Subject: folding six-rotor frame for our catalogue

We sell camera-flying equipment by catalogue to film crews, survey firms and university labs. They want a folding hexacopter frame that one person can carry to a site. We expect to sell 500 a year. Buyers add motors, speed controllers, flight controller and battery.

The motors stand on a 960 mm circle and turn propellers up to 457 mm. They are up to 56 mm across and 35 mm tall, with M3 holes 16 and 19 mm apart or on 25 or 32 mm circles. Each pulls 29 N at full throttle. Take-off mass is up to 11 kg, including a 2.6 kg battery and a 2.5 kg gimbal with camera. The frame itself should weigh no more than 2.0 kg. The six-cell pack gives 22.2 V, and the frame must pass 81 A in hover and 180 A briefly to six speed controllers.

Our gimbals hang on two 12 mm tubes, 155 mm apart, and need 300 mm free below them. In flight the landing gear must rise above the underside of those tubes within 12 seconds, and come down by itself if the radio link drops. On the ground a skid may be dragged sideways with 60 N. The GPS puck, 30 mm across, must sit at least 80 mm above the battery wiring.

With propellers off and motors on, the frame must fold without tools into a case of 600 x 550 x 550 mm. No single slip of a finger may release an arm. The pilot must be able to tell front from rear. It flies in dry weather and lands on grass and gravel.

We have our own machine shop, printers, sheet-metal work and assembly benches, and regular suppliers for castings, mouldings, rubber, composites, springs, circuit boards and plating.

---

Six motors at 29 N lift 174 N against a weight of 11 x 9.81 = 108 N. Each arm therefore has to carry 29 N at its tip, and each of two legs carries 54 N when the aircraft stands. These two cases, the case size and the 2.0 kg limit decide most of the frame.

**Where to fold the arms**

I first try arms that swing level. With hinges 160 mm from the centre and 363 mm from hinge to nose, an arm swung through 120 degrees still leaves a circle of about 630 mm, and there it already strikes its neighbour's hinge. The case allows 600 mm. So the arms fold down like umbrella ribs, from 5 degrees above level to 81 below.

The hinge radius has a window. Folded arm tips hang 56 mm above the floor. A hinge 60 mm further in needs an arm 60 mm longer, which would touch the ground. At a radius of 190 mm the folded motors span about 595 mm and fill the case. I take 160 mm.

The arm's moment at the hinge is 29 x 0.323 = 9.4 N m. Two 2 mm plates, 37 mm apart, take it as a push and a pull of about 240 N (9,400 / 39). A bracket stands between them at each arm. The arm tube is 25 x 23 mm carbon/epoxy, bought cut to length. At its rivet holes it sees 29 x 289 x 12.5 / 4,257 = 25 MPa, if the tube carries everything there, and it is good for about 600. An aluminium tube of the same section is equally stiff but weighs 57 g against 33 g, or about 145 g more over six arms.

A latch that carries thrust would be loaded on every flight. I put the hinge pin low and the tube high instead. Thrust presses the end of the root's sleeve against the bracket, and only the resting arm hangs on a hook. The hook snaps under a steel cross pin and is held by a spring: 8.6 N on a 5.2 mm lever gives 3.4 N at a button 13 mm from the pivot. A red lever swings over the button and brings a tooth in behind its lip, 3.7 mm deep. To free an arm, one turns the lever half round, then presses the button. A ball plunger clicks the lever in at both ends.

At 3,000 a year, levers and motor mounts are moulded in PA6-GF30. Brackets, roots and catches are 6061-T6, milled and anodised. A peg in each half of the mount enters a cross hole in the tube and keeps the rotor upright. The motor sits on a 2 mm carbon plate with a clear circle of 57 mm.

**Legs that lock before they land**

Fixed legs would stay in the picture, so two legs swing up through 75 degrees. The skid stands 83.5 mm outboard of its pivot, so standing puts 54 x 0.0835 = 4.5 N m on the leg. Lifting takes only 0.15 kg x 9.81 x 0.24 m = 0.35 N m. A servo on the pivot would need gears for the first figure just to do the second.

I separate the two jobs. A small gear motor turns an M3 screw, whose brass barrel nut runs in slots of an aluminium head and swings the leg by an open fork. At each end the nut runs on over a flat of the fork. The leg is then shut between the nut and a stop on the head, and ground loads pass into the cheeks of the head. Standing gives 4,500 / 11 = 410 N across the nut, and none along the screw.

In lifting, the motor's steady 0.04 N m gives about 40 / (1.34 x 0.235) = 130 N at the nut, with friction of 0.15. The fork's shortest lever is 9.5 mm, so lifting asks at most 350 / 9.5 = 37 N before friction. The driver limits the motor to 1 A, which gives about 310 N. The thrust bearing is rated at 900 N static. The screw locks itself, so I add no brake. Two Hall sensors find a magnet in the nut and stop it 0.5 mm short of the slots' ends.

The legs and skids are carbon tube too. They meet in a moulded tee, with rubber bumpers on the skid ends.

**Power through the floor**

A carbon lower plate would need a separate distribution board, insulated from it, because carbon conducts. I make the lower plate itself the power board: FR4 with heavy copper planes. The top plate stays carbon, routed from sheet. Three XT60 sockets each feed two speed controllers, so 180 A becomes 60 A each, their brief rating, and hover gives 27 A against 30 steady. The terminals carry 200 A, and the 8 mm battery plugs 90 A steady and 250 A briefly.

The battery leads loop between the plates, pass a P-clip each, and drop through a rear window to the battery tray. Without a fuse, a chafed lead could start a fire before anyone pulled the plugs. So the red lead ends in a 150 A strip fuse, soldered straight to its plug. Hover loads it to 81 / 150 = 54% of its rating, and bursts reach 180 / 150 = 1.2 times. It is made for 32 V, and a full pack gives 25.2 V. A shrink sleeve keeps it off the carbon tray, whose tail bears the red plug 62 mm behind the black one. A three-core lead goes through the board to each retract. The phase wires run inside the arm tubes, entering by a window in each root. A controller on the board steps the pack down to 6 V for the legs, with 3 A available for two motors limited to 1 A each.

The gimbal tubes hang in rubber grommets and also carry the tray. The battery's straps centre it 81 mm behind the middle; the gimbal hangs 86 mm in front. 26 x 81 and 25 x 86 N mm nearly cancel, so the motors share the weight evenly.

The GPS disc stands on a carbon rod with a hand-folded joint, locked by a screwed collar.

**Putting it together**

The power board is the base. It gets its sockets, then brackets, arms, posts, legs and rails. The top plate, with levers and mast already on it, closes the frame. Once its phase wires are unplugged, an arm comes off by its hinge screw alone. Each retract motor slides straight into its coupling, and its set screw is reached from below.

**What holds and what doesn't**

- Motor circle and propellers: met. The axes lean in with the arms, so at propeller height neighbouring tips pass about 20 mm apart.
- Motor patterns and diameter: met, with pairs of holes 16 and 19 mm apart, four on the 25 mm circle, three on the 32, and 57 mm clear.
- Thrust of 29 N: to be tested on a whole arm. By calculation the tube sees 25 MPa and the top plate an estimated 50 MPa, both far below carbon's strength.
- Take-off at 11 kg with battery and gimbal: to be tested, above all in the grommets. Thrust is 174 N against 108 N, and a gimbal at the tubes' front ends bends them with only 12.5 x 66 x 6 / 527 = 9 MPa.
- Frame mass of 2.0 kg: missed. I estimate 2.2 kg, a tenth over. No single piece can give back 200 g, so before release I ask the buyer: is 2.2 kg acceptable, if it leaves 11 - 2.6 - 2.5 - 2.2 = 3.7 kg for motors, propellers and electronics?
- Current: to be tested, for the warming of the board and the battery leads at 180 A, and for the fuse, which must pass these bursts yet break a short on a full pack. Sockets, terminals and plugs stay within their ratings, the sockets with nothing to spare at that peak.
- Gimbal tubes and the room under them: met, 12 mm tubes 155 mm apart, with 343 mm at the hanger rings in front and 322 mm under the battery tray's screws behind.
- Room for the battery: not shown, as the pack isn't in the model. The drawn leads come down 27 mm behind the straps' middle, where the pack would lie. They must be led round a real pack, and the balance worked out again.
- Gear out of view: met. The lowest point of a raised leg is 8 mm above the tubes' underside, and play at nut and pivot takes about 3 mm of that.
- Lift time: to be tested. By calculation 22 mm at 2.3 mm/s takes 9.6 s, both locks included, but the drivers' program is still to be written.
- Lowering on lost signal: to be tested, once the controller's program is written.
- 60 N sideways at a skid: to be tested. Pulled outward at the ground, it puts 60 x 390 / 11 = 2.1 kN on the barrel nut, besides the 410 N of standing. An estimated 160 MPa in bending goes with 2 kN alone, so both make about 200. Soft C360 brass yields below that, so the nut must be half-hard, good for about 300. At a bumper the pull also twists the leg with 60 x 0.21 = 13 N m, still to be worked out for rivets and bolt.
- GPS height: met, at least 85 mm, since the battery leads stay below the top plate.
- Folded size: met, 545 x 493 x 480 mm with motors on and legs down.
- No tools, and two actions to free an arm: met.
- Front and rear: met, with red front mounts and bumpers.
- Dry weather, grass and gravel: to be tested. The retracts are greased but open, so grit can reach the screw. They need a cover, which isn't in the model yet.

Some other weak spots stay open. The side arms fold only with the legs down. An arm has no damper and must be lowered by hand. Folded, the two rear arms pass the plugged ends of the gimbal tubes by only about 1 mm, so the tubes must end 5 mm shorter there. The retracts have no manual release, so a failed motor can leave a leg up for landing; one must be designed in. The plunger's press fit in the lever may loosen, but plate and seat keep it captive. The mast collar has only 0.9 mm of wall at its finger grooves. The pack has no switch, so pulling its plugs is the only way to turn it off. A fuse that blew on a burst would bring the aircraft down, so I don't release the frame before the fuse has passed its test.

design.py (build123d, millimetres) builds the pieces and their assembly, and ends with product, the parts list, where each made piece names the folder of its shop programs. Its other words: bodies: what moves as one, the first standing still; joins: how the copies of a body hold; joints: a tree, each at 0 in the pose drawn; after: joints that move first; holds_by: the pair that keeps a setting, or hand, or load; lifted: off the floor for this move; flexible: thin and springy; stops: copies that meet at the end of a range; couples: gears, screws, belts and cables; followers: pushed along until they touch; springs: their two ends; cables: drawn only; order: each copy with the way it comes from, and how far; show: about six seconds of the product at work; set: formed after fitting; comes_out: pulls right out; pushed: stays until it is moved on; carries: the load of its use; yearly: how many are made in a year; spec: the ratings, loads, sizes and flows of such a product; drives: what moves each axis; tools: tool points with their payload. Part 1 of 3:

FILE: design.py
"""Folding carbon six-rotor frame, 960 mm: six latched arms, two electric legs, payload rails and a folding mast. The front faces -y."""
import math
from functools import cache

from build123d import *


def sin(angle):
    return math.sin(math.radians(angle))


def cos(angle):
    return math.cos(math.radians(angle))


def turned(x, y, angle):
    return x * cos(angle) - y * sin(angle), x * sin(angle) + y * cos(angle)


def pairs(*points):
    """Each point and its twin across the y axis."""
    return [(side * x, y) for x, y in points for side in (1, -1)]


def fours(*points):
    return [(x, side * y) for x, y in pairs(*points) for side in (1, -1)]


def across_x(half):
    """A whole outline from its half at +y."""
    return [*half, *((p[0], -p[1], *p[2:]) for p in reversed(half) if p[1])]


def across_y(half):
    """A whole outline from its half at +x."""
    return [*half, *((-p[0], *p[1:]) for p in reversed(half) if p[0])]


# Screw holes
CLEAR = {1.6: 1.8, 2.5: 2.7, 3: 3.2}
PITCH = {1.6: 0.35, 2: 0.4, 2.5: 0.45, 3: 0.5, 7: 1}
RIVET_HOLE = 4.1
PIN_PRESS = 0.02  # holes that hold a dowel are reamed this much under it; a flat punch presses each dowel flush
LEAD_IN = 0.3  # the chamfer at the mouth of each hole that takes a pin or bush

# Tubes
TUBE_D, TUBE_WALL, TUBE_SEAT = 25, 1, 25.1
ARM_TUBE_L, LEG_TUBE_L = 280, 349
SKID_D, SKID_L = 16, 445
RAIL_D, RAIL_L, RAIL_FRONT = 12, 305, -152
RAIL_X, RAIL_DROP = 77.5, 54  # gimbal rails: 12 mm tubes, 155 mm apart
SLEEVE_D = 28

# Legs, and the heights that follow from them
BUMPER_D, BUMPER_L, BUMPER_DEEP = 25.8, 31, 27
LEG_L, SPLAY, LEG_TRAVEL = 386, 12.5, 75
PIVOT_X, PIVOT_DROP = 122.5, 19
SHEET, GAP = 2, 37
PIVOT_Z = BUMPER_D / 2 + LEG_L * cos(SPLAY)
BOARD_Z = PIVOT_Z + PIVOT_DROP
DECK_Z = BOARD_Z + SHEET
TOP_Z = DECK_Z + GAP + SHEET

# Arm hinge: x outward from the centre, z up from the board
PLATE_R, MOTOR_R, ARM_ANGLES = 164, 480, range(0, 360, 60)
RED_ARMS = (4, 5)
RISE, FOLD = 5, 86
ARM_PLAY = 0.4  # at rest an arm hangs on its hook; thrust lifts it by this angle to its stop, which leaves the hook 0.17 mm to drop in
HINGE_R, HINGE_Z, HINGE_D, ARM_LIFT = 160, 4, 4, 18  # folded, the sleeve clears the board's rim by 0.7
BRACKET_W, BRACKET_BACK, BRACKET_FOOT, FORK_PLAY = 31, 137.5, 4.5, 0.2
BRACKET_TOP_R, BRACKET_BOTTOM_R, BRACKET_SCREW_Y = 153, 151, 12.5
PEG_R, PEG_D, PEG_L, PEG_HOLE = 141, 3, 1.8, 3.05  # two pegs under each bracket aim it in the board
STOP_FROM, STOP_TO = 12.5, 23  # heights of the fold stop: a step in each upright, square over the hinge pin
SHOULDER_L, SHOULDER_THREAD = 27, 4

# Arm root and catch: x along the tube from the hinge pin
ROOT_W, ROOT_EYE_W, ROOT_EYE_R = 15, 19, 3.5
ROOT_TAIL = 15.5  # as wide as the eye; folded, it lies flat on both of the bracket's steps
SLEEVE_FROM, TUBE_FROM, SLEEVE_TO, ARM_RIVET_X = 5, 9, 43.5, 34
WIRE_WINDOW = (9, 9, 11.5)  # width, height and level of the way for three phase wires
CATCH_AT, CATCH_W, CATCH_GAP, CATCH_PIN_D, CATCH_OPEN = (0.5, 25), 10, 10.2, 2.5, 28
CATCH_PIN_L, NOTCH_FROM = 14, 147.5
CROSS_PIN_AT, CROSS_PIN_D, CROSS_PIN_L = (-9, 2.5), 3, 30  # from the catch's pivot
CATCH_TAIL = 8.5
TAIL_X = (SLEEVE_FROM - CATCH_AT[0] - CATCH_TAIL * sin(CATCH_OPEN)) / cos(CATCH_OPEN)  # the tail meets the root when the catch is open
SPRING_D, SPRING_WIRE, SPRING_FREE, SPRING_COILS = 4.2, 0.6, 12, 7  # 8.6 N as fitted: 3.4 N at the button
SPRING_DROP, SPRING_POCKET, SPRING_SEAT_D = 5.2, 2.8, 4.6
SPRING_LIP = 1.2  # the underside of the catch's seat holds only the end coil, so that the open catch clears the spring
SPRING_FROM = CATCH_AT[0] + TAIL_X - SPRING_POCKET
SPRING_L = SLEEVE_FROM + SPRING_POCKET - SPRING_FROM

# Latch lever: it turns on a shoulder screw, and a ball plunger under its tail clicks into the top plate, shut and open
LATCH_R, LATCH_TURN, LATCH_PARTING = 139, 180, 4.2
LATCH_PIN_D, LATCH_PIN_L, LATCH_FLOAT = 4, 6, 0.15
LATCH_TOOTH = [(24, 1.2), (25.5, 1.2), (25.65, 5.5), (23.7, 5.5)]  # radius and height; it stands 3.7 deep behind the catch's lip
DETENT_R, DETENT_HOLE = 7.5, 3.2  # 4 to 6 N at the nose lift the ball out
PLUNGER_D, PLUNGER_L, PLUNGER_Z, BALL_D = 5, 6, 0.1, 4
BALL_Z = math.sqrt(BALL_D ** 2 - DETENT_HOLE ** 2) / 2

# Motor mount: x from the collar's inner end, z from the tube's axis
MOTOR_AT, RIM_Z, TRAY_FLOOR, TRAY_RECESS, MOUNT_WALL, CLAMP_GAP = 76.5, 3, -7, 0.8, 2, 0.4
MOUNT_X = (MOTOR_R - HINGE_R + (ARM_LIFT + RIM_Z + SHEET) * sin(RISE)) / cos(RISE) - MOTOR_AT
COLLAR_GRIP = TUBE_FROM + ARM_TUBE_L - MOUNT_X
MOTOR_ROOM = 57  # the clear circle over the plate, for an outrunner of the 50 x 8 mm class, 56 across
COLLAR_NOSE, CAP_NOSE = 50, MOTOR_AT - MOTOR_ROOM / 2  # where the collar ends under the plate, and over it
REAR_EAR, FRONT_EAR, NOSE_EAR = (7, 17.5), (41, 17.5), (103, 20.5)
MOUNT_SCREWS = [(x, side * y) for x, y in (REAR_EAR, FRONT_EAR, NOSE_EAR) for side in (1, -1)]
INSERT_D, INSERT_L = 3.5, 4
COLLAR_SEAT = TUBE_D - 0.08  # tight on the tube when the cap's front ears lie on the tray
KEY_X, KEY_D, KEY_L = 24, 4, 1.6  # a peg in tray and cap stands in a cross hole of the tube and holds the rotor upright

# Centre plates
HEX_POST_AT = (130.5, 14)
ROUND_POSTS = [(0, 141), (0, -141), *fours((133, 61.5), (75.5, 31.5), (31.5, 75.5))]
HEX_POSTS = fours(HEX_POST_AT)
ROUND_POST_THREAD, HEX_POST_THREAD = 7, 8
HANGER_Y, HANGER_PITCH = 86, 15
HANGERS = fours((RAIL_X, HANGER_Y))
HANGER_SCREWS = [(x + k * HANGER_PITCH, y) for x, y in HANGERS for k in (-1, 0, 1)]
SPARE_HOLES = fours((72, 101.5), (86.5, 101.5), (104.5, 104.5), (102.5, 132))
TERMINALS = pairs((20, -25))
XT60_SOCKETS = [(0, -61, 90), (39, 36, 45), (-39, 36, 135)]
TERMINAL_HOLE, XT60_HOLE, XT60_PITCH = 3, 4.5, 7.2
TERMINAL_PINS = [(x, y) for x in (-5.5, 0, 5.5) for y in (-2.75, 2.75)]
PACK_LEAD_D, PACK_LEAD_X, PACK_WINDOW_Y = 5.5, 7, 100
CLIP_Y, CLIP_T, CLIP_REACH = 80, 1, 9  # a P-clip takes the pull of each battery lead
CLIP_SCREWS = pairs((PACK_LEAD_X + CLIP_REACH, CLIP_Y))
SIGNAL_SOCKET = (0, -113)
ESC_HEADER_R, ESC_HEADER_ANGLES = 134, (-11, 60, 120, 191, 240, 300)  # the two at the sides stand clear of the retracts
AUX_SOCKET, CONTROLLER_AT = (0, 44), (0, 12)
CONTROLLER_IN, CONTROLLER_OUT = (0, 12), (18.5, -5)  # its sockets
CONTROLLER_SIZE, CONTROLLER_T, TAPE_T = (46, 32), 1.6, 1

# Retract: x outward and z up from the leg's pivot
# The nut swings the leg by an open fork, then runs on over one horn's flat: down and up, the leg is locked between nut and head, and the screw carries none of its load.
HEAD_BACK, HEAD_FRONT, HEAD_W, CHEEK_W, FORK_W, FLANGE_W, FLANGE_T = -31, 19, 28, 22, 15, 34, 3
BULKHEAD_X, HEAD_DECK = -15.5, 17
PIVOT_D, BUSH_D, BUSH_FLANGE_D, BUSH_FLANGE_T = 5, 7, 9.5, 1
SCREW_Z, NUT_D, NUT_AF, NUT_CHAMFER, NUT_PLAY, FORK_SLOT = 9.5, 7, 6, 0.8, 0.06, 7.3
NUT_X, NUT_OVERRUN = 11, 0.5  # where the sensors stop the nut, and how much further the cheeks' slots end
NUT_TRAVEL = 2 * NUT_X
MAGNET_Y, MAGNET_D, MAGNET_L = 4, 3, 1  # in the nut's top flat
BEARING_D, BEARING_W, BEARING_X, BEARING_SEAT, SCREW_WAY = 8, 3.5, -21, 8.1, 3.1  # the F3-8M thrust bearing that takes the pull of lifting
COUPLING_D, SCREW_BACK, SCREW_TIP, SET_SCREW_X = 7, -29, 15, -26
THRUST_D, THRUST_BORE, END_FLOAT = 5.6, 3.1, 0.15  # the ring that takes the push of lowering
CASE_BACK, CASE_W, CASE_BOTTOM, CASE_WALL, CASE_EAR_L = -68, 16, 1, 1.5, 11
CASE_HANG, CASE_BOLT = (-36.5, 10.5), (10.7, 5)  # x, y of the M3 from the board; y, z of the M2.5 into the head
MOTOR_FACE, MOTOR_BAY_Z, BAY_W = HEAD_BACK - CASE_WALL, SCREW_Z - 5.5, 13
DRIVER_BACK, DRIVER_FRONT, DRIVER_W, DRIVER_Z, DRIVER_T = -66, 14.5, 12, 15.7, 1  # it reaches under the head's deck, over both ends of the nut's way
DRIVER_SCREW, DRIVER_PADS_X, WIRE_PITCH = (-63.5, 3.4), -58.5, 2
LEAD_HOLE_X = PIVOT_X + DRIVER_PADS_X
SOCKET_W, SOCKET_GAP, HUB_R = 14.8, 6, 7.4
HORN_TIP, HORN_ROOT, HEEL_X = 12.8, 7.5, -18
SOCKET_FROM, LEG_TUBE_FROM, SOCKET_TO, LEG_RIVET_Z = 18.5, 22, 52, 42

# Tee: z up from the skid's axis
TEE_L, TEE_D, TEE_HUB_R, TEE_SLIT = 45, 30, 10.5, 1.2
TEE_FLOOR = LEG_L - LEG_TUBE_FROM - LEG_TUBE_L
TEE_PLAY = 0.04  # a tight leg would wedge the slit open and split the tee from its end
LEG_SEAT, SKID_SEAT = TUBE_D + TEE_PLAY, SKID_D + TEE_PLAY  # the leg slides in to the floor and is cross-bolted; the skid slides in and is clamped
TEE_BOLTS = [(29.5, 14.8, 35), (10.8, 12.4, 30)]  # height, half the grip and length of each M2.5 bolt

# Rails and battery tray
RING_D, RING_BORE, HANGER_T, GROMMET_D, GROMMET_GRIP = 24, 19, 6, 21.2, 0.4
CLAMP_DROP, CLAMP_PITCH, CLAMP_YS = 30, 14, (24, 138)
CLAMPS = pairs(*((RAIL_X, y) for y in CLAMP_YS))
CLAMP_SCREWS = [(x + side * CLAMP_PITCH / 2, y) for x, y in CLAMPS for side in (1, -1)]
RAIL_Z = BOARD_Z - RAIL_DROP
BATTERY_TRAY_T = 1.5
BATTERY_TRAY_Z = RAIL_Z - CLAMP_DROP - BATTERY_TRAY_T

# Mast: z up from the top plate
MAST_Y, MAST_SCREW_Y, MAST_H, MAST_ROD_D, DISC_D = 21.5, 11.5, 83, 4, 30
MAST_D, MAST_FLANGE, MAST_SHOULDER, MAST_PIN_Z, MAST_FORK_TOP, MAST_SLOT, MAST_PIN_D = 7, 3, 4, 8.5, 11.5, 2.5, 2.5
COLLAR_D, COLLAR_L, COLLAR_SKIRT, COLLAR_TURNS = 10, 17, 10, 10
KNUCKLE_FROM, KNUCKLE_TO, ROD_FROM, ROD_TO, DISC_HUB = 13.3, 29, 19, 81, 10
MAST_FOLD = math.degrees(math.acos(-MAST_PIN_Z / math.hypot(MAST_H - MAST_PIN_Z, DISC_D / 2)) - math.atan2(DISC_D / 2, MAST_H - MAST_PIN_Z))  # the disc lies down on the plate

UP = (Align.CENTER, Align.CENTER, Align.MIN)
DOWN = (Align.CENTER, Align.CENTER, Align.MAX)


def outline(points, radius=0, plane=Plane.XY):
    """A polygon with rounded corners; a third number gives a corner a radius of its own."""
    with BuildSketch(plane) as sketch:
        corners = [p[:2] for p in points]
        clockwise = sum(a[0] * b[1] - b[0] * a[1] for a, b in zip(corners, corners[1:] + corners[:1])) < 0
        Polygon(*(corners[::-1] if clockwise else corners), align=None)
        for p in points:
            if r := p[2] if len(p) > 2 else radius:
                fillet(sketch.vertices().sort_by_distance((*p[:2], 0))[0], r)
    return sketch.sketch


def lathe(points, radius=0):
    """A section of radius and height, to be revolved about z."""
    return outline(points, radius, Plane.XZ)


def faceted(*levels):
    """A body through plan outlines, each a height and its half at +y: the slopes between them are its facets and draft."""
    with BuildPart() as body:
        loft([outline(across_x(half), plane=Plane.XY.offset(z)) for z, half in levels], ruled=True)
    return body.part


def drilled(d, depth):
    """A blind hole down from z = 0, with the drill's point."""
    with BuildPart() as hole:
        revolve(lathe([(0, 0), (d / 2, 0), (d / 2, -depth), (0, -depth - 0.18 * d)]), Axis.Z)
    return hole.part


def tapped(d, thread, depth):
    """A blind thread down from z = 0, at its major diameter, and the tap drill's hole beyond it."""
    with BuildPart() as hole:
        Cylinder(d / 2, thread, align=DOWN)
        add(drilled(d - PITCH[d], depth))
    return hole.part


def lead_in(d):
    """The countersink at the mouth of a hole that runs down from z = 0."""
    with BuildPart() as mouth:
        Cone(d / 2, d / 2 + LEAD_IN, LEAD_IN, align=DOWN)
    return mouth.part


def facing(point, way):
    """A place whose z points along way."""
    return Plane(point, z_dir=way).location


def on_arm(x, z):
    """Radius and height above the board of a point of a raised arm."""
    dx, dz = turned(x, z, RISE)
    return HINGE_R + dx, HINGE_Z + dz


def at_each_arm(r, t):
    return [turned(r, side * t, a) for a in ARM_ANGLES for side in ((1, -1) if t else (1,))]


CROSS_PIN_R, CROSS_PIN_Z = on_arm(CATCH_AT[0] + CROSS_PIN_AT[0], CATCH_AT[1] + CROSS_PIN_AT[1])
CASE_SCREWS = fours((PIVOT_X + CASE_HANG[0], CASE_HANG[1]))
DRIVER_SCREWS = [(DRIVER_SCREW[0], side * DRIVER_SCREW[1]) for side in (1, -1)]
DETENT_HOLES = [*at_each_arm(LATCH_R - DETENT_R, 0), *at_each_arm(LATCH_R + DETENT_R, 0)]
BOARD_HOLES = {CLEAR[3]: [*ROUND_POSTS, *HEX_POSTS, *CASE_SCREWS, *CLIP_SCREWS], PEG_HOLE: at_each_arm(PEG_R, BRACKET_SCREW_Y),
               CLEAR[2.5]: [*at_each_arm(BRACKET_BOTTOM_R, BRACKET_SCREW_Y), *HANGER_SCREWS, *SPARE_HOLES]}
TOP_HOLES = {CLEAR[3]: [*ROUND_POSTS, *HEX_POSTS, *at_each_arm(LATCH_R, 0), *fours((18.5, 84), (24, 84), (32.5, 84), (38, 84))],
             CLEAR[2.5]: [*at_each_arm(BRACKET_TOP_R, BRACKET_SCREW_Y), *SPARE_HOLES, *pairs((102.5, -20)), (0, MAST_Y + MAST_SCREW_Y), (0, MAST_Y - MAST_SCREW_Y)]}


# ---------------------------------------------------------------- centre body

def plate_outline(plane=Plane.XY):
    """The scalloped rim that both centre plates share; it is square to each arm."""
    front = [(28, -147), (38, -159), turned(PLATE_R, -34, -60), turned(PLATE_R, 12, -60), (104, -136), (128, -114), (125.5, -104), (155, -39), (156, -32), (PLATE_R, -24)]
    rear = [(PLATE_R, 26), (157, 32), (155.5, 43), (132.5, 89), (136, 104), (106, 135), turned(PLATE_R, -14, 60), turned(PLATE_R, 30, 60), (39, 157), (30, 147)]
    return outline(across_y(front + rear), 3, plane)


@cache
def make_top_plate():
    def window(inner, outer):
        return outline(across_x([(inner, 0, 12), (inner + 1.5, 8.7), (inner + 21, 13.3, 40), (outer - 35, 14.2, 60), (outer - 2.5, 10.5), (outer, 0, 12)]), 2)

    with BuildPart() as plate:
        with BuildSketch():
            add(plate_outline())
            with PolarLocations(0, 2):
                add(window(38, 123), mode=Mode.SUBTRACT)
            with PolarLocations(0, 4, start_angle=45):
                add(window(38, 129), mode=Mode.SUBTRACT)
            with PolarLocations(0, 2, start_angle=90):
                add(outline(across_x([(52, 7), (59, 14), (97, 14.2, 60), (126.5, 10.5), (129, 0, 12)]), 2), mode=Mode.SUBTRACT)
            for sx, sy in fours((1, 1)):
                add(outline([(sx * x, sy * y) for x, y in ((84.5, 35), (88, 32), (111.5, 30), (128.5, 44.5), (118, 58.5), (99.5, 56.5))], 2), mode=Mode.SUBTRACT)
            with PolarLocations(PLATE_R, 6):
                RectangleRounded(2 * (PLATE_R - NOTCH_FROM), CATCH_W + 1, 1.6, mode=Mode.SUBTRACT)  # notches for the catches' buttons
            with Locations(*DETENT_HOLES):
                Circle(DETENT_HOLE / 2, mode=Mode.SUBTRACT)
            Circle(4, mode=Mode.SUBTRACT)
            for d, places in TOP_HOLES.items():
                with Locations(*places):
                    Circle(d / 2, mode=Mode.SUBTRACT)
        extrude(amount=SHEET)
    return plate.part


def board_outline():
    with BuildSketch() as board:
        add(plate_outline())
        with Locations(*pairs((54, -53))):
            Circle(12, mode=Mode.SUBTRACT)
        with Locations((0, PACK_WINDOW_Y)):
            RectangleRounded(32, 16, 3, mode=Mode.SUBTRACT)  # the battery's leads pass here
        with Locations(*pairs((LEAD_HOLE_X, 0))):
            Circle(5, mode=Mode.SUBTRACT)  # the retract leads pass with their plugs on
    return board.sketch


@cache
def make_power_board():
    with BuildPart() as board:
        extrude(board_outline(), SHEET)
        for d, places in BOARD_HOLES.items():
            with Locations(*places):
                Hole(d / 2)
        with Locations(*TERMINALS):
            with Locations(*TERMINAL_PINS):
                Hole(TERMINAL_HOLE / 2)
        with Locations(*(Location((x, y), a) for x, y, a in XT60_SOCKETS)):
            with GridLocations(XT60_PITCH, 0, 2, 1):
                Hole(XT60_HOLE / 2)
    return board.part


ROUND_POST = [(4.4, 0), (4.4, 1.4), (2.7, 1.4), (2.7, 9.5), (1.8, 11.5), (1.8, GAP - 11.5), (2.7, GAP - 9.5), (2.7, GAP - 1.4), (4.4, GAP - 1.4), (4.4, GAP)]
HEX_POST_AF, HEX_POST_D, HEX_POST_FOOT = 5, 4.8, 8


@cache
def make_round_post():
    with BuildPart() as post:
        revolve(lathe([(0, 0), *ROUND_POST, (0, GAP)]), Axis.Z)
        with Locations(facing((0, 0, 0), (0, 0, -1)), (0, 0, GAP)):
            add(tapped(3, ROUND_POST_THREAD, ROUND_POST_THREAD + 1.5), mode=Mode.SUBTRACT)
    return post.part


@cache
def make_hex_post():
    with BuildPart() as post:
        with BuildSketch():
            RegularPolygon(HEX_POST_AF / 2, 6, major_radius=False)
        extrude(amount=HEX_POST_FOOT)
        Cylinder(HEX_POST_D / 2, GAP, align=UP)
        with Locations(facing((0, 0, 0), (0, 0, -1)), (0, 0, GAP)):
            add(tapped(3, HEX_POST_THREAD, HEX_POST_THREAD + 1.5), mode=Mode.SUBTRACT)
    return post.part


@cache
def make_controller_board():
    with BuildPart() as board:
        with BuildSketch():
            RectangleRounded(*CONTROLLER_SIZE, 2)
        extrude(amount=CONTROLLER_T)
    return board.part


# ---------------------------------------------------------------- arm hinge, catch and latch

BRACKET_THREAD, BRACKET_DRILL, REBATE_DEEP = 7, 9, 2
TAIL_ROOM_FROM = HINGE_R - ROOT_TAIL - 3


def bracket_side(plane=Plane.XY):
    """The extruded profile, with the rib from which the pegs are milled."""
    lean = RISE + ARM_PLAY  # of the face that thrust presses the sleeve on
    knee = HINGE_Z + (SLEEVE_FROM - (PLATE_R - HINGE_R) * cos(lean)) / sin(lean)
    top = HINGE_R + (SLEEVE_FROM - (GAP - HINGE_Z) * sin(lean)) / cos(lean)
    rib = [(PEG_R - PEG_D, 0), (PEG_R - PEG_D, -PEG_L), (PEG_R + PEG_D, -PEG_L), (PEG_R + PEG_D, 0)]
    return outline([(BRACKET_BACK, 0), *rib, (PLATE_R, 0), (PLATE_R, knee), (top, GAP), (144.5, GAP), (145.5, 29, 3), (151, 19, 5), (146.5, 11, 3), (146, BRACKET_FOOT, 2), (BRACKET_BACK, BRACKET_FOOT, 1)], plane=plane)


def bracket_rebates(plane=Plane.XY):
    """Both sides are thinned before and behind the rib that holds the screws."""
    with BuildSketch(plane) as rebates:
        add(outline([(156, GAP + 4), (156, 9, 4.1), (PLATE_R + 4, 9), (PLATE_R + 4, GAP + 4)]))
        add(outline([(BRACKET_BACK, 24), (BRACKET_BACK, BRACKET_FOOT), (148.5, BRACKET_FOOT, 4.1), (148.5, 24, 4.1)]))
    return rebates.sketch


@cache
def make_hinge_bracket():
    narrow, wide = ROOT_W + FORK_PLAY, ROOT_EYE_W + FORK_PLAY
    with BuildPart() as bracket:
        extrude(bracket_side(Plane.XZ), BRACKET_W / 2, both=True)
        with Locations((PEG_R, 0, 0)):
            Box(2 * PEG_D, BRACKET_W, PEG_L, align=DOWN, mode=Mode.SUBTRACT)
        with Locations((PEG_R, BRACKET_SCREW_Y), (PEG_R, -BRACKET_SCREW_Y)):
            Cylinder(PEG_D / 2, PEG_L, align=DOWN)
        chamfer(bracket.edges().group_by(Axis.Z)[0], LEAD_IN)
        with Locations((HINGE_R, 0, BRACKET_FOOT)):
            Box(2 * GAP, narrow, GAP, align=UP, mode=Mode.SUBTRACT)
        for front, top in ((PLATE_R, STOP_FROM), (HINGE_R, STOP_TO)):  # room for the root's eye, and for the swing of its tail
            extrude(outline(across_y([(wide / 2, BRACKET_FOOT, 0), (wide / 2, top)]), 3.1, Plane.YZ.offset(front)), BRACKET_BACK - front, mode=Mode.SUBTRACT)
        extrude(outline(across_x([(TAIL_ROOM_FROM, wide / 2), (PLATE_R, wide / 2, 0)]), 3.1), BRACKET_FOOT, mode=Mode.SUBTRACT)
        for side in (1, -1):
            extrude(bracket_rebates(Plane.XZ.offset(side * BRACKET_W / 2)), -side * REBATE_DEEP, mode=Mode.SUBTRACT)
        with Locations(facing((HINGE_R, BRACKET_W / 2, HINGE_Z), (0, 1, 0))):
            Cylinder(HINGE_D / 2, SHOULDER_L, align=DOWN, mode=Mode.SUBTRACT)
            Cylinder(1.5, BRACKET_W, align=DOWN, mode=Mode.SUBTRACT)
            add(lead_in(HINGE_D), mode=Mode.SUBTRACT)
        with Locations(facing((CROSS_PIN_R, BRACKET_W / 2, CROSS_PIN_Z), (0, 1, 0))):
            Hole((CROSS_PIN_D - PIN_PRESS) / 2)
            add(lead_in(CROSS_PIN_D - PIN_PRESS), mode=Mode.SUBTRACT)
        for y in (BRACKET_SCREW_Y, -BRACKET_SCREW_Y):
            with Locations((BRACKET_TOP_R, y, GAP), facing((BRACKET_BOTTOM_R, y, 0), (0, 0, -1))):
                add(tapped(2.5, BRACKET_THREAD, BRACKET_DRILL), mode=Mode.SUBTRACT)
    return bracket.part


TAIL_CHAMFER = 0.8


@cache
def make_arm_root():
    r, bore, eye, cheek = SLEEVE_D / 2, TUBE_SEAT / 2, ROOT_EYE_W / 2, ROOT_W / 2
    top, back = CATCH_AT[1] + ROOT_EYE_R + 0.5, 0.5 - ROOT_EYE_R
    slope = math.tan(math.radians(90 + RISE - FOLD))  # the tail's top points at the hinge pin, and stands upright when the arm is folded
    with BuildPart() as root:
        side = [(ROOT_EYE_R, top), (back, top, 3), (back, -back * slope, 3.1), (-ROOT_TAIL, ROOT_TAIL * slope, 0.5), (-ROOT_TAIL, -2, 0.5), (0, -ROOT_EYE_R), (ROOT_EYE_R, -ROOT_EYE_R, 3.3)]
        extrude(outline(side, plane=Plane.XZ), eye, both=True)
        with BuildSketch(Plane.YZ.offset(ROOT_EYE_R)):
            with Locations((0, ARM_LIFT)):
                Circle(r)
        extrude(amount=SLEEVE_FROM - ROOT_EYE_R)
        section = [(eye, -ROOT_EYE_R), (eye, ROOT_EYE_R), (cheek, ROOT_EYE_R + eye - cheek, 3.1), (cheek, 2 * top)]
        extrude(outline(across_y(section), plane=Plane.YZ), ROOT_TAIL, both=True, mode=Mode.INTERSECT)
        extrude(outline(across_x([(-ROOT_TAIL, eye - TAIL_CHAMFER), (TAIL_CHAMFER - ROOT_TAIL, eye), (SLEEVE_FROM, eye)])), 2 * top, both=True, mode=Mode.INTERSECT)  # leads into the bracket
        with Locations(facing((0, 0, ARM_LIFT), (1, 0, 0))):
            with BuildPart(mode=Mode.PRIVATE) as sleeve:
                revolve(lathe([(0, SLEEVE_FROM), (r, SLEEVE_FROM), (r, SLEEVE_TO - 0.3), (r - 0.3, SLEEVE_TO), (bore + 0.3, SLEEVE_TO), (bore, SLEEVE_TO - 0.3), (bore, TUBE_FROM), (0, TUBE_FROM)]), Axis.Z)
            add(sleeve.part)
        with BuildSketch(Plane.YZ.offset(SLEEVE_FROM)):
            with Locations((0, WIRE_WINDOW[2] - WIRE_WINDOW[1] / 2)):
                RectangleRounded(CATCH_GAP, 2 * r + 4, 3.1, align=(Align.CENTER, Align.MIN))  # the fork that holds the catch
        extrude(amount=-2 * SLEEVE_FROM, mode=Mode.SUBTRACT)
        with BuildSketch(Plane.YZ.offset(SLEEVE_FROM)):
            with Locations((0, WIRE_WINDOW[2])):
                RectangleRounded(*WIRE_WINDOW[:2], 3.1)
        extrude(amount=TUBE_FROM - SLEEVE_FROM, mode=Mode.SUBTRACT)
        with Locations(facing((SLEEVE_FROM, 0, CATCH_AT[1] - SPRING_DROP), (-1, 0, 0))):
            Cylinder(SPRING_SEAT_D / 2, SPRING_POCKET, align=DOWN, mode=Mode.SUBTRACT)
        for place, d in (((0, eye, 0), HINGE_D), ((CATCH_AT[0], cheek, CATCH_AT[1]), CATCH_PIN_D - PIN_PRESS)):
            with Locations(facing(place, (0, 1, 0))):
                Hole(d / 2)
                add(lead_in(d), mode=Mode.SUBTRACT)
        with Locations((ARM_RIVET_X, 0, ARM_LIFT)):
            Hole(RIVET_HOLE / 2)
    return root.part


HOOK_W = CROSS_PIN_D + 0.3  # the notch: its outer face lies on the cross pin
HOOK_RAMP = [(-10.7, 4.8, 0.4), (-14.2, 1.8, 14), (-17.2, -4.1, 0.8)]


@cache
def make_catch():
    rest = ARM_LIFT + SLEEVE_D / 2 - CATCH_AT[1]  # the button's overhang rests on the sleeve
    lean = math.degrees(math.atan2(CROSS_PIN_AT[1], -CROSS_PIN_AT[0]))  # the hook's face is square to its pull
    with BuildPart() as catch:
        with BuildSketch(Plane.XZ):
            add(outline([(TAIL_X, -CATCH_TAIL), (TAIL_X, -3.2, 1.6), (2.8, -1.5, 2), (2.8, rest, 1.6), (10.5, rest), (10.5, 14.3, 0.6), (8, 14.3), (8, 9.4, 1.55), (4.8, 9.4, 1.55), (4.8, 12.6), (-3.8, 12.6, 1),
                         (-3.8, 5.2, 1.6), (-7.5, 2.4), (-9.8, 4.7), *HOOK_RAMP, (-3.5, -3, 1.6), (-3.5, -CATCH_TAIL, 1)]))
            with Locations(Location(CROSS_PIN_AT, 90 - lean) * Pos(-0.1, (CROSS_PIN_D - HOOK_W) / 2)):
                Circle(HOOK_W / 2, mode=Mode.SUBTRACT)
                Rectangle(4, HOOK_W, align=(Align.MIN, Align.CENTER), mode=Mode.SUBTRACT)
            Circle(CATCH_PIN_D / 2 + 0.025, mode=Mode.SUBTRACT)
        extrude(amount=CATCH_W / 2, both=True)
        with Locations(facing((0, CATCH_W / 2, 0), (0, 1, 0))):
            add(lead_in(CATCH_PIN_D + 0.05), mode=Mode.SUBTRACT)
        with Locations(facing((TAIL_X, 0, -SPRING_DROP), (1, 0, 0))):
            Cylinder(SPRING_SEAT_D / 2, 2 * SPRING_POCKET, mode=Mode.SUBTRACT)
        with Locations((TAIL_X, 0, -SPRING_DROP)):
            Box(2 * (SPRING_POCKET - SPRING_LIP), SPRING_SEAT_D, CATCH_TAIL, align=DOWN, mode=Mode.SUBTRACT)
    return catch.part


@cache
def make_catch_spring():
    with BuildPart() as spring:
        Cylinder(SPRING_D / 2, SPRING_L, align=UP)
        Hole(SPRING_D / 2 - SPRING_WIRE)
    return spring.part


LATCH_SEAT = LATCH_PIN_L - LATCH_FLOAT


def latch_rooms():
    """What the mould's steel takes out of the lever: from above, and from below."""
    with BuildPart() as head:
        revolve(lathe([(0, LATCH_SEAT), (3.7, LATCH_SEAT), (3.85, 16), (0, 16)]), Axis.Z)
    with BuildPart() as plunger:
        seat = (PLUNGER_D - 0.06) / 2  # a light press; once fitted, the plunger is shut in between this seat's floor and the top plate
        with Locations((-DETENT_R, 0, PLUNGER_Z)):
            with BuildPart(mode=Mode.PRIVATE) as pin:
                revolve(lathe([(0, 0), (seat + LEAD_IN, 0), (seat, LEAD_IN), (seat, PLUNGER_L), (1.5, PLUNGER_L), (1.4, PLUNGER_L + 2), (0, PLUNGER_L + 2)]), Axis.Z)
            add(pin.part)
    with BuildPart() as lip:
        revolve(lathe([LATCH_TOOTH[1], (32, LATCH_TOOTH[1][1]), (32, 7), LATCH_TOOTH[2]]), Axis.Z)
        with Locations((LATCH_TOOTH[0][0], 0)):
            Box(18, 12, 18, mode=Mode.INTERSECT)
    nose = faceted((1, [(5.9, 2.5), (14, 1.9), (23, 3.1)]), (9, [(6.2, 2.2), (14, 1.6), (22.7, 2.8)]))
    return [head.part], [nose, plunger.part, lip.part]


@cache
def make_latch_lever():
    def plan(inset, scoop=0):  # the sides are hollowed for the fingers, before and behind the boss
        return [(x, y - inset - scoop * share) for x, y, share in ((-14, 4.4, 0.3), (-6, 5.5, 1), (3, 5.5, 1), (14, 4.6, 0.9), (23, 5, 0.1), (29, 4.8, 0.1))]

    side = [(28.45, 7), (26.5, 10.8, 1.5), (16, 11.2, 10), (3, 14.5, 4), (-4, 14.5, 3), (-13, 8.2, 1), (-13.1, LATCH_PARTING), (-13, 1.8), (5.5, 1.8), (7, LATCH_PARTING), (28.55, LATCH_PARTING)]
    body = faceted((0, plan(0.15)), (LATCH_PARTING, plan(0)), (6, plan(0.05, 1)), (15, plan(0.4, 1)))
    above, below = latch_rooms()
    with BuildPart() as tooth:
        revolve(lathe(LATCH_TOOTH), Axis.Z)
        add(body, mode=Mode.INTERSECT)
    with BuildPart() as lever:
        add(body)
        revolve(lathe([(0, LATCH_PARTING), (5.35, LATCH_PARTING), (5.1, 15), (0, 15)]), Axis.Z)
        extrude(outline(side, plane=Plane.XZ), 6, both=True, mode=Mode.INTERSECT)
        add(tooth.part)
        Cylinder(5.1, 2, align=UP)
        with BuildSketch(Plane.XY.offset(PLUNGER_Z)):
            with Locations((-DETENT_R / 2, 0)):
                SlotCenterToCenter(DETENT_R, 7.6)  # the foot that holds the plunger
        extrude(amount=2)
        add(above + below, mode=Mode.SUBTRACT)
        Hole(LATCH_PIN_D / 2 + 0.1)
    return lever.part


# ---------------------------------------------------------------- tubes

def tube(d, length, cross_holes=()):
    """Along z from 0; each cross hole is a height and a diameter, along x."""
    with BuildPart() as piece:
        Cylinder(d / 2, length, align=UP)
        Hole(d / 2 - TUBE_WALL)
        for z, hole in cross_holes:
            with Locations(facing((0, 0, z), (1, 0, 0))):
                Hole(hole / 2)
    return piece.part


ARM_TUBE_HOLES = [(ARM_RIVET_X - TUBE_FROM, RIVET_HOLE), (MOUNT_X + KEY_X - TUBE_FROM, KEY_D + 0.1)]
LEG_TUBE_HOLES = [(TEE_BOLTS[0][0] - TEE_FLOOR, CLEAR[2.5]), (LEG_TUBE_L + LEG_TUBE_FROM - LEG_RIVET_Z, RIVET_HOLE)]


@cache
def make_arm_tube():
    return tube(TUBE_D, ARM_TUBE_L, ARM_TUBE_HOLES)


@cache
def make_leg_tube():
    return tube(TUBE_D, LEG_TUBE_L, LEG_TUBE_HOLES)


@cache
def make_skid_tube():
    return tube(SKID_D, SKID_L)


@cache
def make_rail():
    return tube(RAIL_D, RAIL_L)


# ---------------------------------------------------------------- motor mount

TIE_XS = (60, 94)


def collar_half(way, split, nose):
    """Half of the eight-sided collar, from the split upward (way 1) or downward (way -1), with its rim."""
    flat = 15 - (nose - 44)  # half the width of the nose, between its 45 degree facets
    with BuildPart() as half:
        add(faceted((split, [(0, 15), (44, 15), (nose, flat)]), (way * 7, [(0.25, 14.75), (43.85, 14.75), (nose - 0.3, flat - 0.1)]), (way * 15, [(3, 7), (42, 7), (44, 5)])))
        add(faceted((split, [(0, 16), (3, 16)]), (way * 6, [(0.2, 15.8), (2.8, 15.8)]), (way * 11, [(1.6, 11.5), (2.6, 11.5)])))
    return half.part


def collar_room(nose):
    """The tube's seat with its two pegs, and the hollow behind it, where the phase wires leave the tube."""
    with BuildPart() as room:
        r, key = COLLAR_SEAT / 2, KEY_D / 2
        revolve(outline([(-3, 0), (-3, r), (COLLAR_GRIP, r), (COLLAR_GRIP + 0.3, r - 1.5), (nose - 2.8, 6), (nose - 2.5, 0)]), Axis.X)
        with BuildPart(mode=Mode.PRIVATE) as peg:
            revolve(lathe([(0, r - KEY_L), (key - 0.5, r - KEY_L), (key, r - KEY_L + 0.5), (key, r), (0, r)]), Axis.Z)
        with Locations(facing((KEY_X, 0, 0), (0, 0, 1)), facing((KEY_X, 0, 0), (0, 0, -1))):
            add(peg.part, mode=Mode.SUBTRACT)
    return room.part


def ear(z0, z1, r=4):
    with BuildPart() as boss:
        revolve(lathe([(0, z0), (r, z0), (r - 0.04 * abs(z1 - z0), z1), (0, z1)]), Axis.Z)
    return boss.part


def tray_rooms():
    """What the mould's steel takes out of the tray: from above, and from below."""
    floor = TRAY_FLOOR + TRAY_RECESS + MOUNT_WALL
    hollow = faceted((floor, [(44, 9), (47.5, 13), (57.5, 21.9), (97, 21.5), (99.2, 16), (104, 16)]), (RIM_Z + 1, [(43.7, 9.4), (47.2, 13.6), (57, 23), (97.3, 22.6), (99.6, 16.3), (104.3, 16.3)]))
    nose = faceted((TRAY_FLOOR - 1, [(102.6, 15.8), (106, 15.8), (107.5, 19), (116, 11.2)]), (RIM_Z, [(103, 15.4), (106.4, 15.4), (107.8, 18.3), (115.7, 11)]),
                   (8.3, [(103.2, 15.2), (106.6, 15.2), (108.2, 17.2), (111.6, 10)]))
    recess = faceted((TRAY_FLOOR - 1, [(51.2, 13), (59, 18.5), (96, 18.3), (99.4, 13)]), (TRAY_FLOOR + TRAY_RECESS, [(52.4, 12.2), (59.6, 17.2), (95.2, 17), (98.2, 12.4)]))  # inside the underside's rim
    return [collar_room(COLLAR_NOSE), hollow], [nose, recess]


@cache
def make_mount_tray():
    above, below = tray_rooms()
    with BuildPart() as tray:
        add(collar_half(-1, 0, COLLAR_NOSE))
        add(faceted((TRAY_FLOOR, [(45, 15), (57, 22.6), (105.5, 22.2), (117.5, 11.8)]), (-4.5, [(43.2, 18), (56, 24.8), (106.9, 24.3), (118.8, 12.9)]), (0, [(43, 18.1), (56, 25), (107, 24.5), (119, 13)])))
        add(faceted((0, [(45.4, 19.35), (56, 25), (107, 24.5), (119, 13)]), (RIM_Z, [(45.5, 19.3), (56, 24.85), (107, 24.35), (118.85, 12.9)])))  # the rim that carries the plate
        add(faceted((RIM_Z, [(107.3, 24), (118.85, 12.9)]), (10.5, [(107.8, 20), (113.5, 11)])))  # the nose
        for x, y in MOUNT_SCREWS:
            with Locations((x, y)):
                add(ear(0, TRAY_FLOOR, 3.8 if x == NOSE_EAR[0] else 4))
        for x in TIE_XS:  # a bulge in the rim beside each slot for a cable tie
            add(faceted((-4.5, [(x - 4, 24), (x - 2.5, 25.4), (x + 2.5, 25.4), (x + 4, 24)]), (0, [(x - 4.4, 24.2), (x - 2.7, 25.8), (x + 2.7, 25.8), (x + 4.4, 24.2)]),
                        (RIM_Z, [(x - 4.2, 24.1), (x - 2.6, 25.6), (x + 2.6, 25.6), (x + 4.2, 24.1)])))
        add(faceted((0, [(44, 15.5), (47, 15.5), (51, 11)]), (RIM_Z + 1, [(44, 15.7), (47.1, 15.7), (51.2, 11.1)])), mode=Mode.SUBTRACT)  # clears the cap
        add(above + below, mode=Mode.SUBTRACT)
        with BuildSketch(Plane.XY.offset(-3)):
            with Locations((48.5, 0)):
                RectangleRounded(6.5, 16, 2.5)  # wire port
        extrude(amount=-13, taper=-1, mode=Mode.SUBTRACT)
        with BuildSketch(Plane.XY.offset(TRAY_FLOOR)):
            with Locations((MOTOR_AT - 1, 0), (MOTOR_AT + 14, 0)):
                Circle(3.2)
            with Locations((MOTOR_AT - 9.5, 0)):
                SlotOverall(5, 3)
            with Locations(*((MOTOR_AT - 10, side * 11) for side in (1, -1))):
                SlotOverall(11, 3.5, rotation=90)
            with Locations(*((MOTOR_AT + dx, side * 9) for dx in (-1, 8.5) for side in (1, -1))):
                SlotOverall(6.5, 3.5, rotation=90)
            with Locations(*((x, side * 19.3) for x in TIE_XS for side in (1, -1))):
                SlotOverall(5, 1.8)  # for cable ties
        extrude(amount=TRAY_RECESS + MOUNT_WALL, mode=Mode.SUBTRACT)
        with Locations(*((x, y, TRAY_FLOOR) for x, y in MOUNT_SCREWS)):
            Cylinder(INSERT_D / 2, INSERT_L, align=UP, mode=Mode.SUBTRACT)
            Cylinder(CLEAR[2.5] / 2, RIM_Z - TRAY_FLOOR, align=UP, mode=Mode.SUBTRACT)
    return tray.part


@cache
def make_mount_cap():
    with BuildPart() as cap:
        add(collar_half(1, CLAMP_GAP, CAP_NOSE))
        # The rear screws close the gap. The front ears stand on the tray, level with its rim, so that their screws clamp the motor plate flat.
        for (x, y), foot, seat, room in ((REAR_EAR, CLAMP_GAP, RIM_Z + SHEET, 2.6), (FRONT_EAR, 0, RIM_Z, 3.6)):
            with Locations((x, y), (x, -y)):
                add(ear(foot, seat))
                add(ear(16, seat, room + 0.45), mode=Mode.SUBTRACT)
                Hole(CLEAR[2.5] / 2)
        add(collar_room(CAP_NOSE), mode=Mode.SUBTRACT)
    return cap.part


# Motor faces: M3 at 16 and 19 mm, four on a 25 mm circle, three on a 32 mm circle
MOTOR_HOLES = [(MOTOR_AT + x, y) for x, y in [(0, 8), (0, -8), (9.5, 0), (-9.5, 0), *(turned(12.5, 0, a) for a in range(45, 360, 90)), *(turned(16, 0, a) for a in (60, 180, 300))]]
MOTOR_PLATE_SCREWS = MOUNT_SCREWS[2:]


@cache
def make_motor_plate():
    with BuildPart() as plate:
        with BuildSketch():
            x, y = FRONT_EAR
            add(outline(across_x([(CAP_NOSE + 0.5, 11.2, 1.6), (44.2, 15.5, 1.6), (x + 2.4, 15.5, 0), (x + 0.8, y - 3, 0), (x - 3, y - 3, 2.8), (x - 3, y + 3, 2.8), (45, y + 3.2, 5), (55, 24.3, 8), (106.8, 23.8, 3), (106.8, 16, 1), (105, 13.5, 1.6)])))
            with Locations((MOTOR_AT, 0)):
                Circle(5, mode=Mode.SUBTRACT)
                add(outline(across_x([(17, 10.5), (23, 8.5)]), 2), mode=Mode.SUBTRACT)
                for side in (1, -1):
                    with Locations((-16.5, side * 11.5)):
                        SlotOverall(15.5, 4, rotation=side * 27, mode=Mode.SUBTRACT)
            with Locations(*MOTOR_HOLES):
                Circle(CLEAR[3] / 2, mode=Mode.SUBTRACT)
            with Locations(*MOTOR_PLATE_SCREWS):
                Circle(CLEAR[2.5] / 2, mode=Mode.SUBTRACT)
        extrude(amount=SHEET)
    return plate.part


# ---------------------------------------------------------------- retracts and legs

HEAD_EAR_X = HEX_POST_AT[0] - PIVOT_X
NUT_SLOT = (NUT_TRAVEL + 2 * NUT_OVERRUN + NUT_D, NUT_AF + NUT_PLAY, 2.55)
CHANNEL_TO, CHANNEL_Z, SENSOR_WAY_W, SENSOR_WAY_Z = BULKHEAD_X + 3.5, DRIVER_Z - 0.1, 4.2, DRIVER_Z - 1.5  # the driver board slides in here

@cache
def make_retract_head():
    def up_stop(z):  # the raised sleeve's shoulder lies on the cheeks' fronts
        return (SOCKET_FROM + z * cos(SPLAY + LEG_TRAVEL)) / sin(SPLAY + LEG_TRAVEL), z

    knee = (HEAD_FRONT * sin(SPLAY + LEG_TRAVEL) - SOCKET_FROM) / cos(SPLAY + LEG_TRAVEL)
    with BuildPart() as head:
        side = [(HEAD_BACK, PIVOT_DROP), (HEAD_FRONT, PIVOT_DROP), up_stop(knee), (*up_stop(3), 3), (1.5, -12, 7), (-10.5, 0, 4.1), (HEAD_BACK, 0)]  # the lowered leg's heel lies on the underside
        extrude(outline(side, plane=Plane.XZ), FLANGE_W / 2, both=True)
        with BuildPart(mode=Mode.PRIVATE) as plan:
            body = [(HEAD_BACK, HEAD_W / 2), (-21, HEAD_W / 2, 2), (-18, CHEEK_W / 2, 4.1), (HEAD_FRONT, CHEEK_W / 2)]
            extrude(outline(across_x(body)), PIVOT_DROP, both=True)
            flange = [(BULKHEAD_X, CHEEK_W / 2), (HEAD_EAR_X - 9, CHEEK_W / 2, 4.1), (HEAD_EAR_X - 3.5, FLANGE_W / 2, 3), (HEAD_EAR_X + 3.5, FLANGE_W / 2, 3), (HEAD_FRONT, CHEEK_W / 2)]
            extrude(outline(across_x(flange), plane=Plane.XY.offset(PIVOT_DROP)), -FLANGE_T)
        add(plan.part, mode=Mode.INTERSECT)
        with BuildSketch(Plane.XY.offset(HEAD_DECK)):
            with Locations((BULKHEAD_X, 0)):
                RectangleRounded(45, FORK_W, 3.1, align=(Align.MIN, Align.CENTER))  # room for the socket's ears
        extrude(amount=-30, mode=Mode.SUBTRACT)
        with BuildSketch(Plane.XY.offset(CHANNEL_Z)):
            with Locations((CHANNEL_TO, 0)):
                RectangleRounded(30, BAY_W, 2.1, align=(Align.MAX, Align.CENTER))
        extrude(amount=PIVOT_DROP, mode=Mode.SUBTRACT)
        with BuildSketch(Plane.XY.offset(SENSOR_WAY_Z)):
            with Locations((CHANNEL_TO, MAGNET_Y)):
                SlotOverall(30, SENSOR_WAY_W, align=(Align.MAX, Align.CENTER))
        extrude(amount=CHANNEL_Z - SENSOR_WAY_Z, mode=Mode.SUBTRACT)
        with BuildSketch(Plane.XZ):
            Circle(BUSH_D / 2)
            with Locations((0, SCREW_Z)):
                RectangleRounded(*NUT_SLOT)  # holds the nut by its flats, and stops it
        extrude(amount=CHEEK_W / 2, both=True, mode=Mode.SUBTRACT)
        with Locations(facing((HEAD_BACK, 0, SCREW_Z), (-1, 0, 0))):
            Cylinder(6.5, 2, align=DOWN, mode=Mode.SUBTRACT)  # clears the motor's screws
            Cylinder(BEARING_SEAT / 2, BEARING_X + BEARING_W - HEAD_BACK, align=DOWN, mode=Mode.SUBTRACT)
            Cylinder(SCREW_WAY / 2, BULKHEAD_X - HEAD_BACK + 1, align=DOWN, mode=Mode.SUBTRACT)
        with Locations(facing((HEAD_BACK + 2, 0, SCREW_Z), (-1, 0, 0))):
            add(lead_in(BEARING_SEAT), mode=Mode.SUBTRACT)
        with Locations((SET_SCREW_X, 0, 0)):
            Cylinder(CLEAR[3] / 2, SCREW_Z, align=UP, mode=Mode.SUBTRACT)  # the set screw and its key go in here
        for side in (1, -1):
            with Locations(facing((0, side * CHEEK_W / 2, 0), (0, side, 0))):
                add(lead_in(BUSH_D), mode=Mode.SUBTRACT)
            with Locations(facing((HEAD_BACK, side * CASE_BOLT[0], CASE_BOLT[1]), (-1, 0, 0))):
                add(tapped(2.5, 6, 8), mode=Mode.SUBTRACT)
            with Locations((HEAD_EAR_X, side * HEX_POST_AT[1], PIVOT_DROP)):
                Cylinder(CLEAR[3] / 2, FLANGE_T, align=DOWN, mode=Mode.SUBTRACT)
    return head.part


MOTOR_SCREW_Y = 4.5  # the gear motor's two M1.6 threads


@cache
def make_motor_case():
    with BuildPart() as case:
        step = HEAD_BACK - CASE_EAR_L
        plan = [(HEAD_BACK, HEAD_W / 2), (step, HEAD_W / 2), (step, CASE_W / 2), (CASE_BACK, CASE_W / 2, 2)]
        extrude(outline(across_x(plan), plane=Plane.XY.offset(CASE_BOTTOM)), PIVOT_DROP - CASE_BOTTOM)
        for back, floor in ((MOTOR_FACE - 28, MOTOR_BAY_Z), (CASE_BACK + 1.2, DRIVER_Z)):  # the motor's bay, and the driver's above it
            with BuildSketch(Plane.XY.offset(floor)):
                with Locations((back, 0)):
                    RectangleRounded(MOTOR_FACE - back, BAY_W, 2.1, align=(Align.MIN, Align.CENTER))
                with Locations((MOTOR_FACE - 2.1, 0)):
                    SlotOverall(16.4, 4.2, rotation=90)  # lets the gearbox's corners seat
            extrude(amount=PIVOT_DROP, mode=Mode.SUBTRACT)
        with BuildSketch(Plane.YZ.offset(HEAD_BACK)):
            with Locations((0, SCREW_Z + 6)):
                SlotCenterToCenter(12, 4.2, rotation=90)  # the motor's boss drops in here
            with Locations((0, DRIVER_Z)):
                Rectangle(BAY_W, PIVOT_DROP, align=(Align.CENTER, Align.MIN))  # the driver board passes here
            with Locations(*pairs((MOTOR_SCREW_Y, SCREW_Z))):
                Circle(CLEAR[1.6] / 2)
        extrude(amount=-CASE_WALL, mode=Mode.SUBTRACT)
        for side in (1, -1):
            with Locations(facing((HEAD_BACK, side * CASE_BOLT[0], CASE_BOLT[1]), (1, 0, 0))):
                Cylinder(CLEAR[2.5] / 2, CASE_EAR_L, align=DOWN, mode=Mode.SUBTRACT)
            with Locations((CASE_HANG[0], side * CASE_HANG[1], PIVOT_DROP)):
                add(tapped(3, 7, 9), mode=Mode.SUBTRACT)
        with Locations(*((x, y, DRIVER_Z) for x, y in DRIVER_SCREWS)):
            add(tapped(1.6, 4, 5.5), mode=Mode.SUBTRACT)
    return case.part


@cache
def make_driver_board():
    with BuildPart() as board:
        with BuildSketch():
            with Locations((DRIVER_BACK, 0)):
                RectangleRounded(DRIVER_FRONT - DRIVER_BACK, DRIVER_W, 1.5, align=(Align.MIN, Align.CENTER))
            with Locations(*DRIVER_SCREWS):
                Circle(CLEAR[1.6] / 2, mode=Mode.SUBTRACT)
        extrude(amount=DRIVER_T)
    return board.part


# The lead screw runs along z from the coupling's back
SCREW_SHOULDER, SCREW_L = BEARING_X - SCREW_BACK, SCREW_TIP - SCREW_BACK
SCREW_D = 2.98  # M3 6g; it slides in the bearing, so that the end float is free
SCREW_THREAD_FROM, COUPLING_DEEP, SCREW_SLOT = BULKHEAD_X - SCREW_BACK, 6.1, (1, 0.8)
LEAD_SCREW = [(COUPLING_D / 2, 0), (COUPLING_D / 2, SCREW_SHOULDER), (SCREW_D / 2, SCREW_SHOULDER), (SCREW_D / 2, SCREW_L - 0.4), (1.1, SCREW_L)]


@cache
def make_lead_screw():
    with BuildPart() as screw:
        revolve(lathe([(0, 0), *LEAD_SCREW, (0, SCREW_L)]), Axis.Z)
        with Locations(facing((0, 0, 0), (0, 0, -1))):
            add([drilled(3, COUPLING_DEEP), lead_in(3)], mode=Mode.SUBTRACT)
        Box(COUPLING_D, *SCREW_SLOT, align=UP, mode=Mode.SUBTRACT)  # a screwdriver runs it into the nut before the motor goes on
        with Locations(facing((0, 0, SET_SCREW_X - SCREW_BACK), (0, 1, 0))):
            Cylinder(1, COUPLING_D, align=UP, mode=Mode.SUBTRACT)
    return screw.part


THRUST_L = SCREW_BACK - HEAD_BACK - END_FLOAT


@cache
def make_thrust_ring():
    with BuildPart() as ring:
        Cylinder(THRUST_D / 2, THRUST_L, align=UP)
        Hole(THRUST_BORE / 2)
    return ring.part


@cache
def make_barrel_nut():
    """Lies along z, with its flats across y."""
    with BuildPart() as nut:
        Cylinder(NUT_D / 2, CHEEK_W)
        chamfer(nut.edges().filter_by(GeomType.CIRCLE), NUT_CHAMFER)
        Box(NUT_D, NUT_AF, CHEEK_W, mode=Mode.INTERSECT)
        with Locations(facing((0, 0, 0), (1, 0, 0))):
            Hole(1.5)
        with Locations(facing((0, -NUT_AF / 2, MAGNET_Y), (0, -1, 0))):
            Cylinder(MAGNET_D / 2 + 0.025, MAGNET_L + 0.1, align=DOWN, mode=Mode.SUBTRACT)
    return nut.part


BUSH_L, BUSH_PRESS, BUSH_BORE = (CHEEK_W - FORK_W) / 2 - 0.1, 0.04, PIVOT_D + 0.06
BUSH = [(BUSH_FLANGE_D / 2, -BUSH_FLANGE_T), (BUSH_FLANGE_D / 2, 0), ((BUSH_D + BUSH_PRESS) / 2, 0), ((BUSH_D + BUSH_PRESS) / 2, BUSH_L - LEAD_IN), ((BUSH_D + BUSH_PRESS) / 2 - LEAD_IN, BUSH_L)]


@cache
def make_pivot_bush():
    """It is pressed in up to its flange, and ends just short of the fork."""
    with BuildPart() as bush:
        revolve(lathe([(BUSH_BORE / 2, -BUSH_FLANGE_T), *BUSH, (BUSH_BORE / 2, BUSH_L)]), Axis.Z)
    return bush.part


SOCKET_SLEEVE = [(SLEEVE_D / 2 - 1.1, -SOCKET_FROM), (SLEEVE_D / 2, -SOCKET_FROM - 1.1), (SLEEVE_D / 2, 0.3 - SOCKET_TO), (SLEEVE_D / 2 - 0.3, -SOCKET_TO)]
FORK_LEAN = SPLAY + LEG_TRAVEL / 2  # between the leg and the fork's slot, which stands upright at half travel


def lowered(x, z, *radius):
    """A point of the lowered leg, given as the head sees it."""
    return *turned(x, z, -SPLAY), *radius


def socket_neck():
    """Neck, hub and heel, which run right across; the lead screw passes over them at every angle."""
    foot = [(HUB_R, -SOCKET_FROM, 3.05), (HUB_R + 3.1, -SOCKET_FROM, 0), (HUB_R + 3.1, -SOCKET_FROM - 1, 0)]
    heel = [(-HUB_R, -9, 3.1), lowered(HEEL_X, -2.5, 1), lowered(HEEL_X, 0, 0.3), lowered(-10.5, 0, 3.1), lowered(-HORN_ROOT, HUB_R, 0)]
    crown = (HUB_R, HUB_R * math.tan(math.radians((90 - SPLAY) / 2)), HUB_R)
    return outline([*across_y(foot), *heel, crown], plane=Plane.XZ)


def socket_horns():
    """Two horns, the one the other's mirror about the slot; each has a flat that lies under the nut at one end of its way."""
    flat, wall = SCREW_Z - (NUT_AF + NUT_PLAY) / 2, FORK_SLOT / 2
    corner = (wall + flat * sin(LEG_TRAVEL / 2)) / cos(LEG_TRAVEL / 2)
    half = [(*turned(x, z, LEG_TRAVEL / 2), r) for x, z, r in ((corner, flat, 0.5), (HORN_TIP, flat, 0.3), (HORN_TIP, 1.5, 3))]
    outer, inner = ([(*turned(side * x, z, -FORK_LEAN), r) for x, z, r in [(wall, SCREW_Z - wall, wall - 0.01), *half]] for side in (1, -1))
    roots = [(HUB_R, -HORN_ROOT, 3.1), (HUB_R, -2 * HORN_ROOT, 0), lowered(-HORN_ROOT, HUB_R, 0)]
    return outline([*outer, *roots, *inner[::-1]], plane=Plane.XZ)


@cache
def make_leg_socket():
    with BuildPart() as socket:
        bore = TUBE_SEAT / 2
        revolve(lathe([(0, -SOCKET_FROM), *SOCKET_SLEEVE, (bore + 0.3, -SOCKET_TO), (bore, 0.3 - SOCKET_TO), (bore, -LEG_TUBE_FROM), (0, -LEG_TUBE_FROM)]), Axis.Z)
        extrude(socket_horns(), SOCKET_W / 2, both=True)
        Box(4 * HORN_TIP, SOCKET_GAP, 2 * SOCKET_FROM, mode=Mode.SUBTRACT)  # the lead screw passes between the ears
        extrude(socket_neck(), SOCKET_W / 2, both=True)
        with BuildSketch(Plane.XZ):
            Circle((PIVOT_D - PIN_PRESS) / 2)
            add(outline(across_y([(3.4, -8.5), (4, -15.5)]), 2.1))
            with Locations(turned(0, SCREW_Z, -FORK_LEAN)):
                Circle(FORK_SLOT / 2)
        extrude(amount=SOCKET_W / 2, both=True, mode=Mode.SUBTRACT)
        with Locations(facing((0, SOCKET_W / 2, 0), (0, 1, 0))):
            add(lead_in(PIVOT_D - PIN_PRESS), mode=Mode.SUBTRACT)
        with Locations(facing((0, 0, -LEG_RIVET_Z), (1, 0, 0))):
            Hole(RIVET_HOLE / 2)
    return socket.part


TEE_TOP, TEE_HUB_L, TEE_SEAT_R, NUT_POCKET_AF = TEE_L - TEE_HUB_R, 23, 2.6, 5.15
TEE_BOSS_D, TEE_BOSS_H = 8.4, 1.8


def leg_room():
    """The leg's seat in the tee as it is moulded, before it is bored, and the hollow under it."""
    r = LEG_SEAT / 2
    with BuildPart() as leg:
        revolve(lathe([(0, 5), (9, 5), (11.2, TEE_FLOOR), (r - 0.35, TEE_FLOOR), (r - 0.15, TEE_TOP - 0.95), (r + 0.8, TEE_TOP), (0, TEE_TOP)]), Axis.Z)
        for side in (1, -1):  # two jaws that the lower bolt draws together
            add(faceted((4, [(side * (TEE_SLIT / 2 - 0.1), 2.9), (side * 12, 2.9)]), (TEE_FLOOR - 0.5, [(side * TEE_SLIT / 2, 2.7), (side * 12, 2.7)])), mode=Mode.SUBTRACT)
    return leg.part


def skid_room():
    """The skid's bore as it is moulded, before it is reamed."""
    r = SKID_SEAT / 2
    with BuildPart() as skid:
        revolve(outline(across_x([(0, 16), (r + 0.6, 16), (r + 0.6, TEE_HUB_L / 2), (r - 0.15, TEE_HUB_L / 2 - 0.75), (r - 0.28, 0)])), Axis.Y)
    return skid.part


def bolt_seat(side):
    """A round seat for a bolt's head (side -1), or a hexagon pocket that holds its nut (side 1)."""
    with BuildPart() as seat:
        with BuildSketch():
            if side > 0:
                RegularPolygon(NUT_POCKET_AF / 2, 6, major_radius=False)
            else:
                Circle(TEE_SEAT_R)
        extrude(amount=5, taper=-1)
    return seat.part
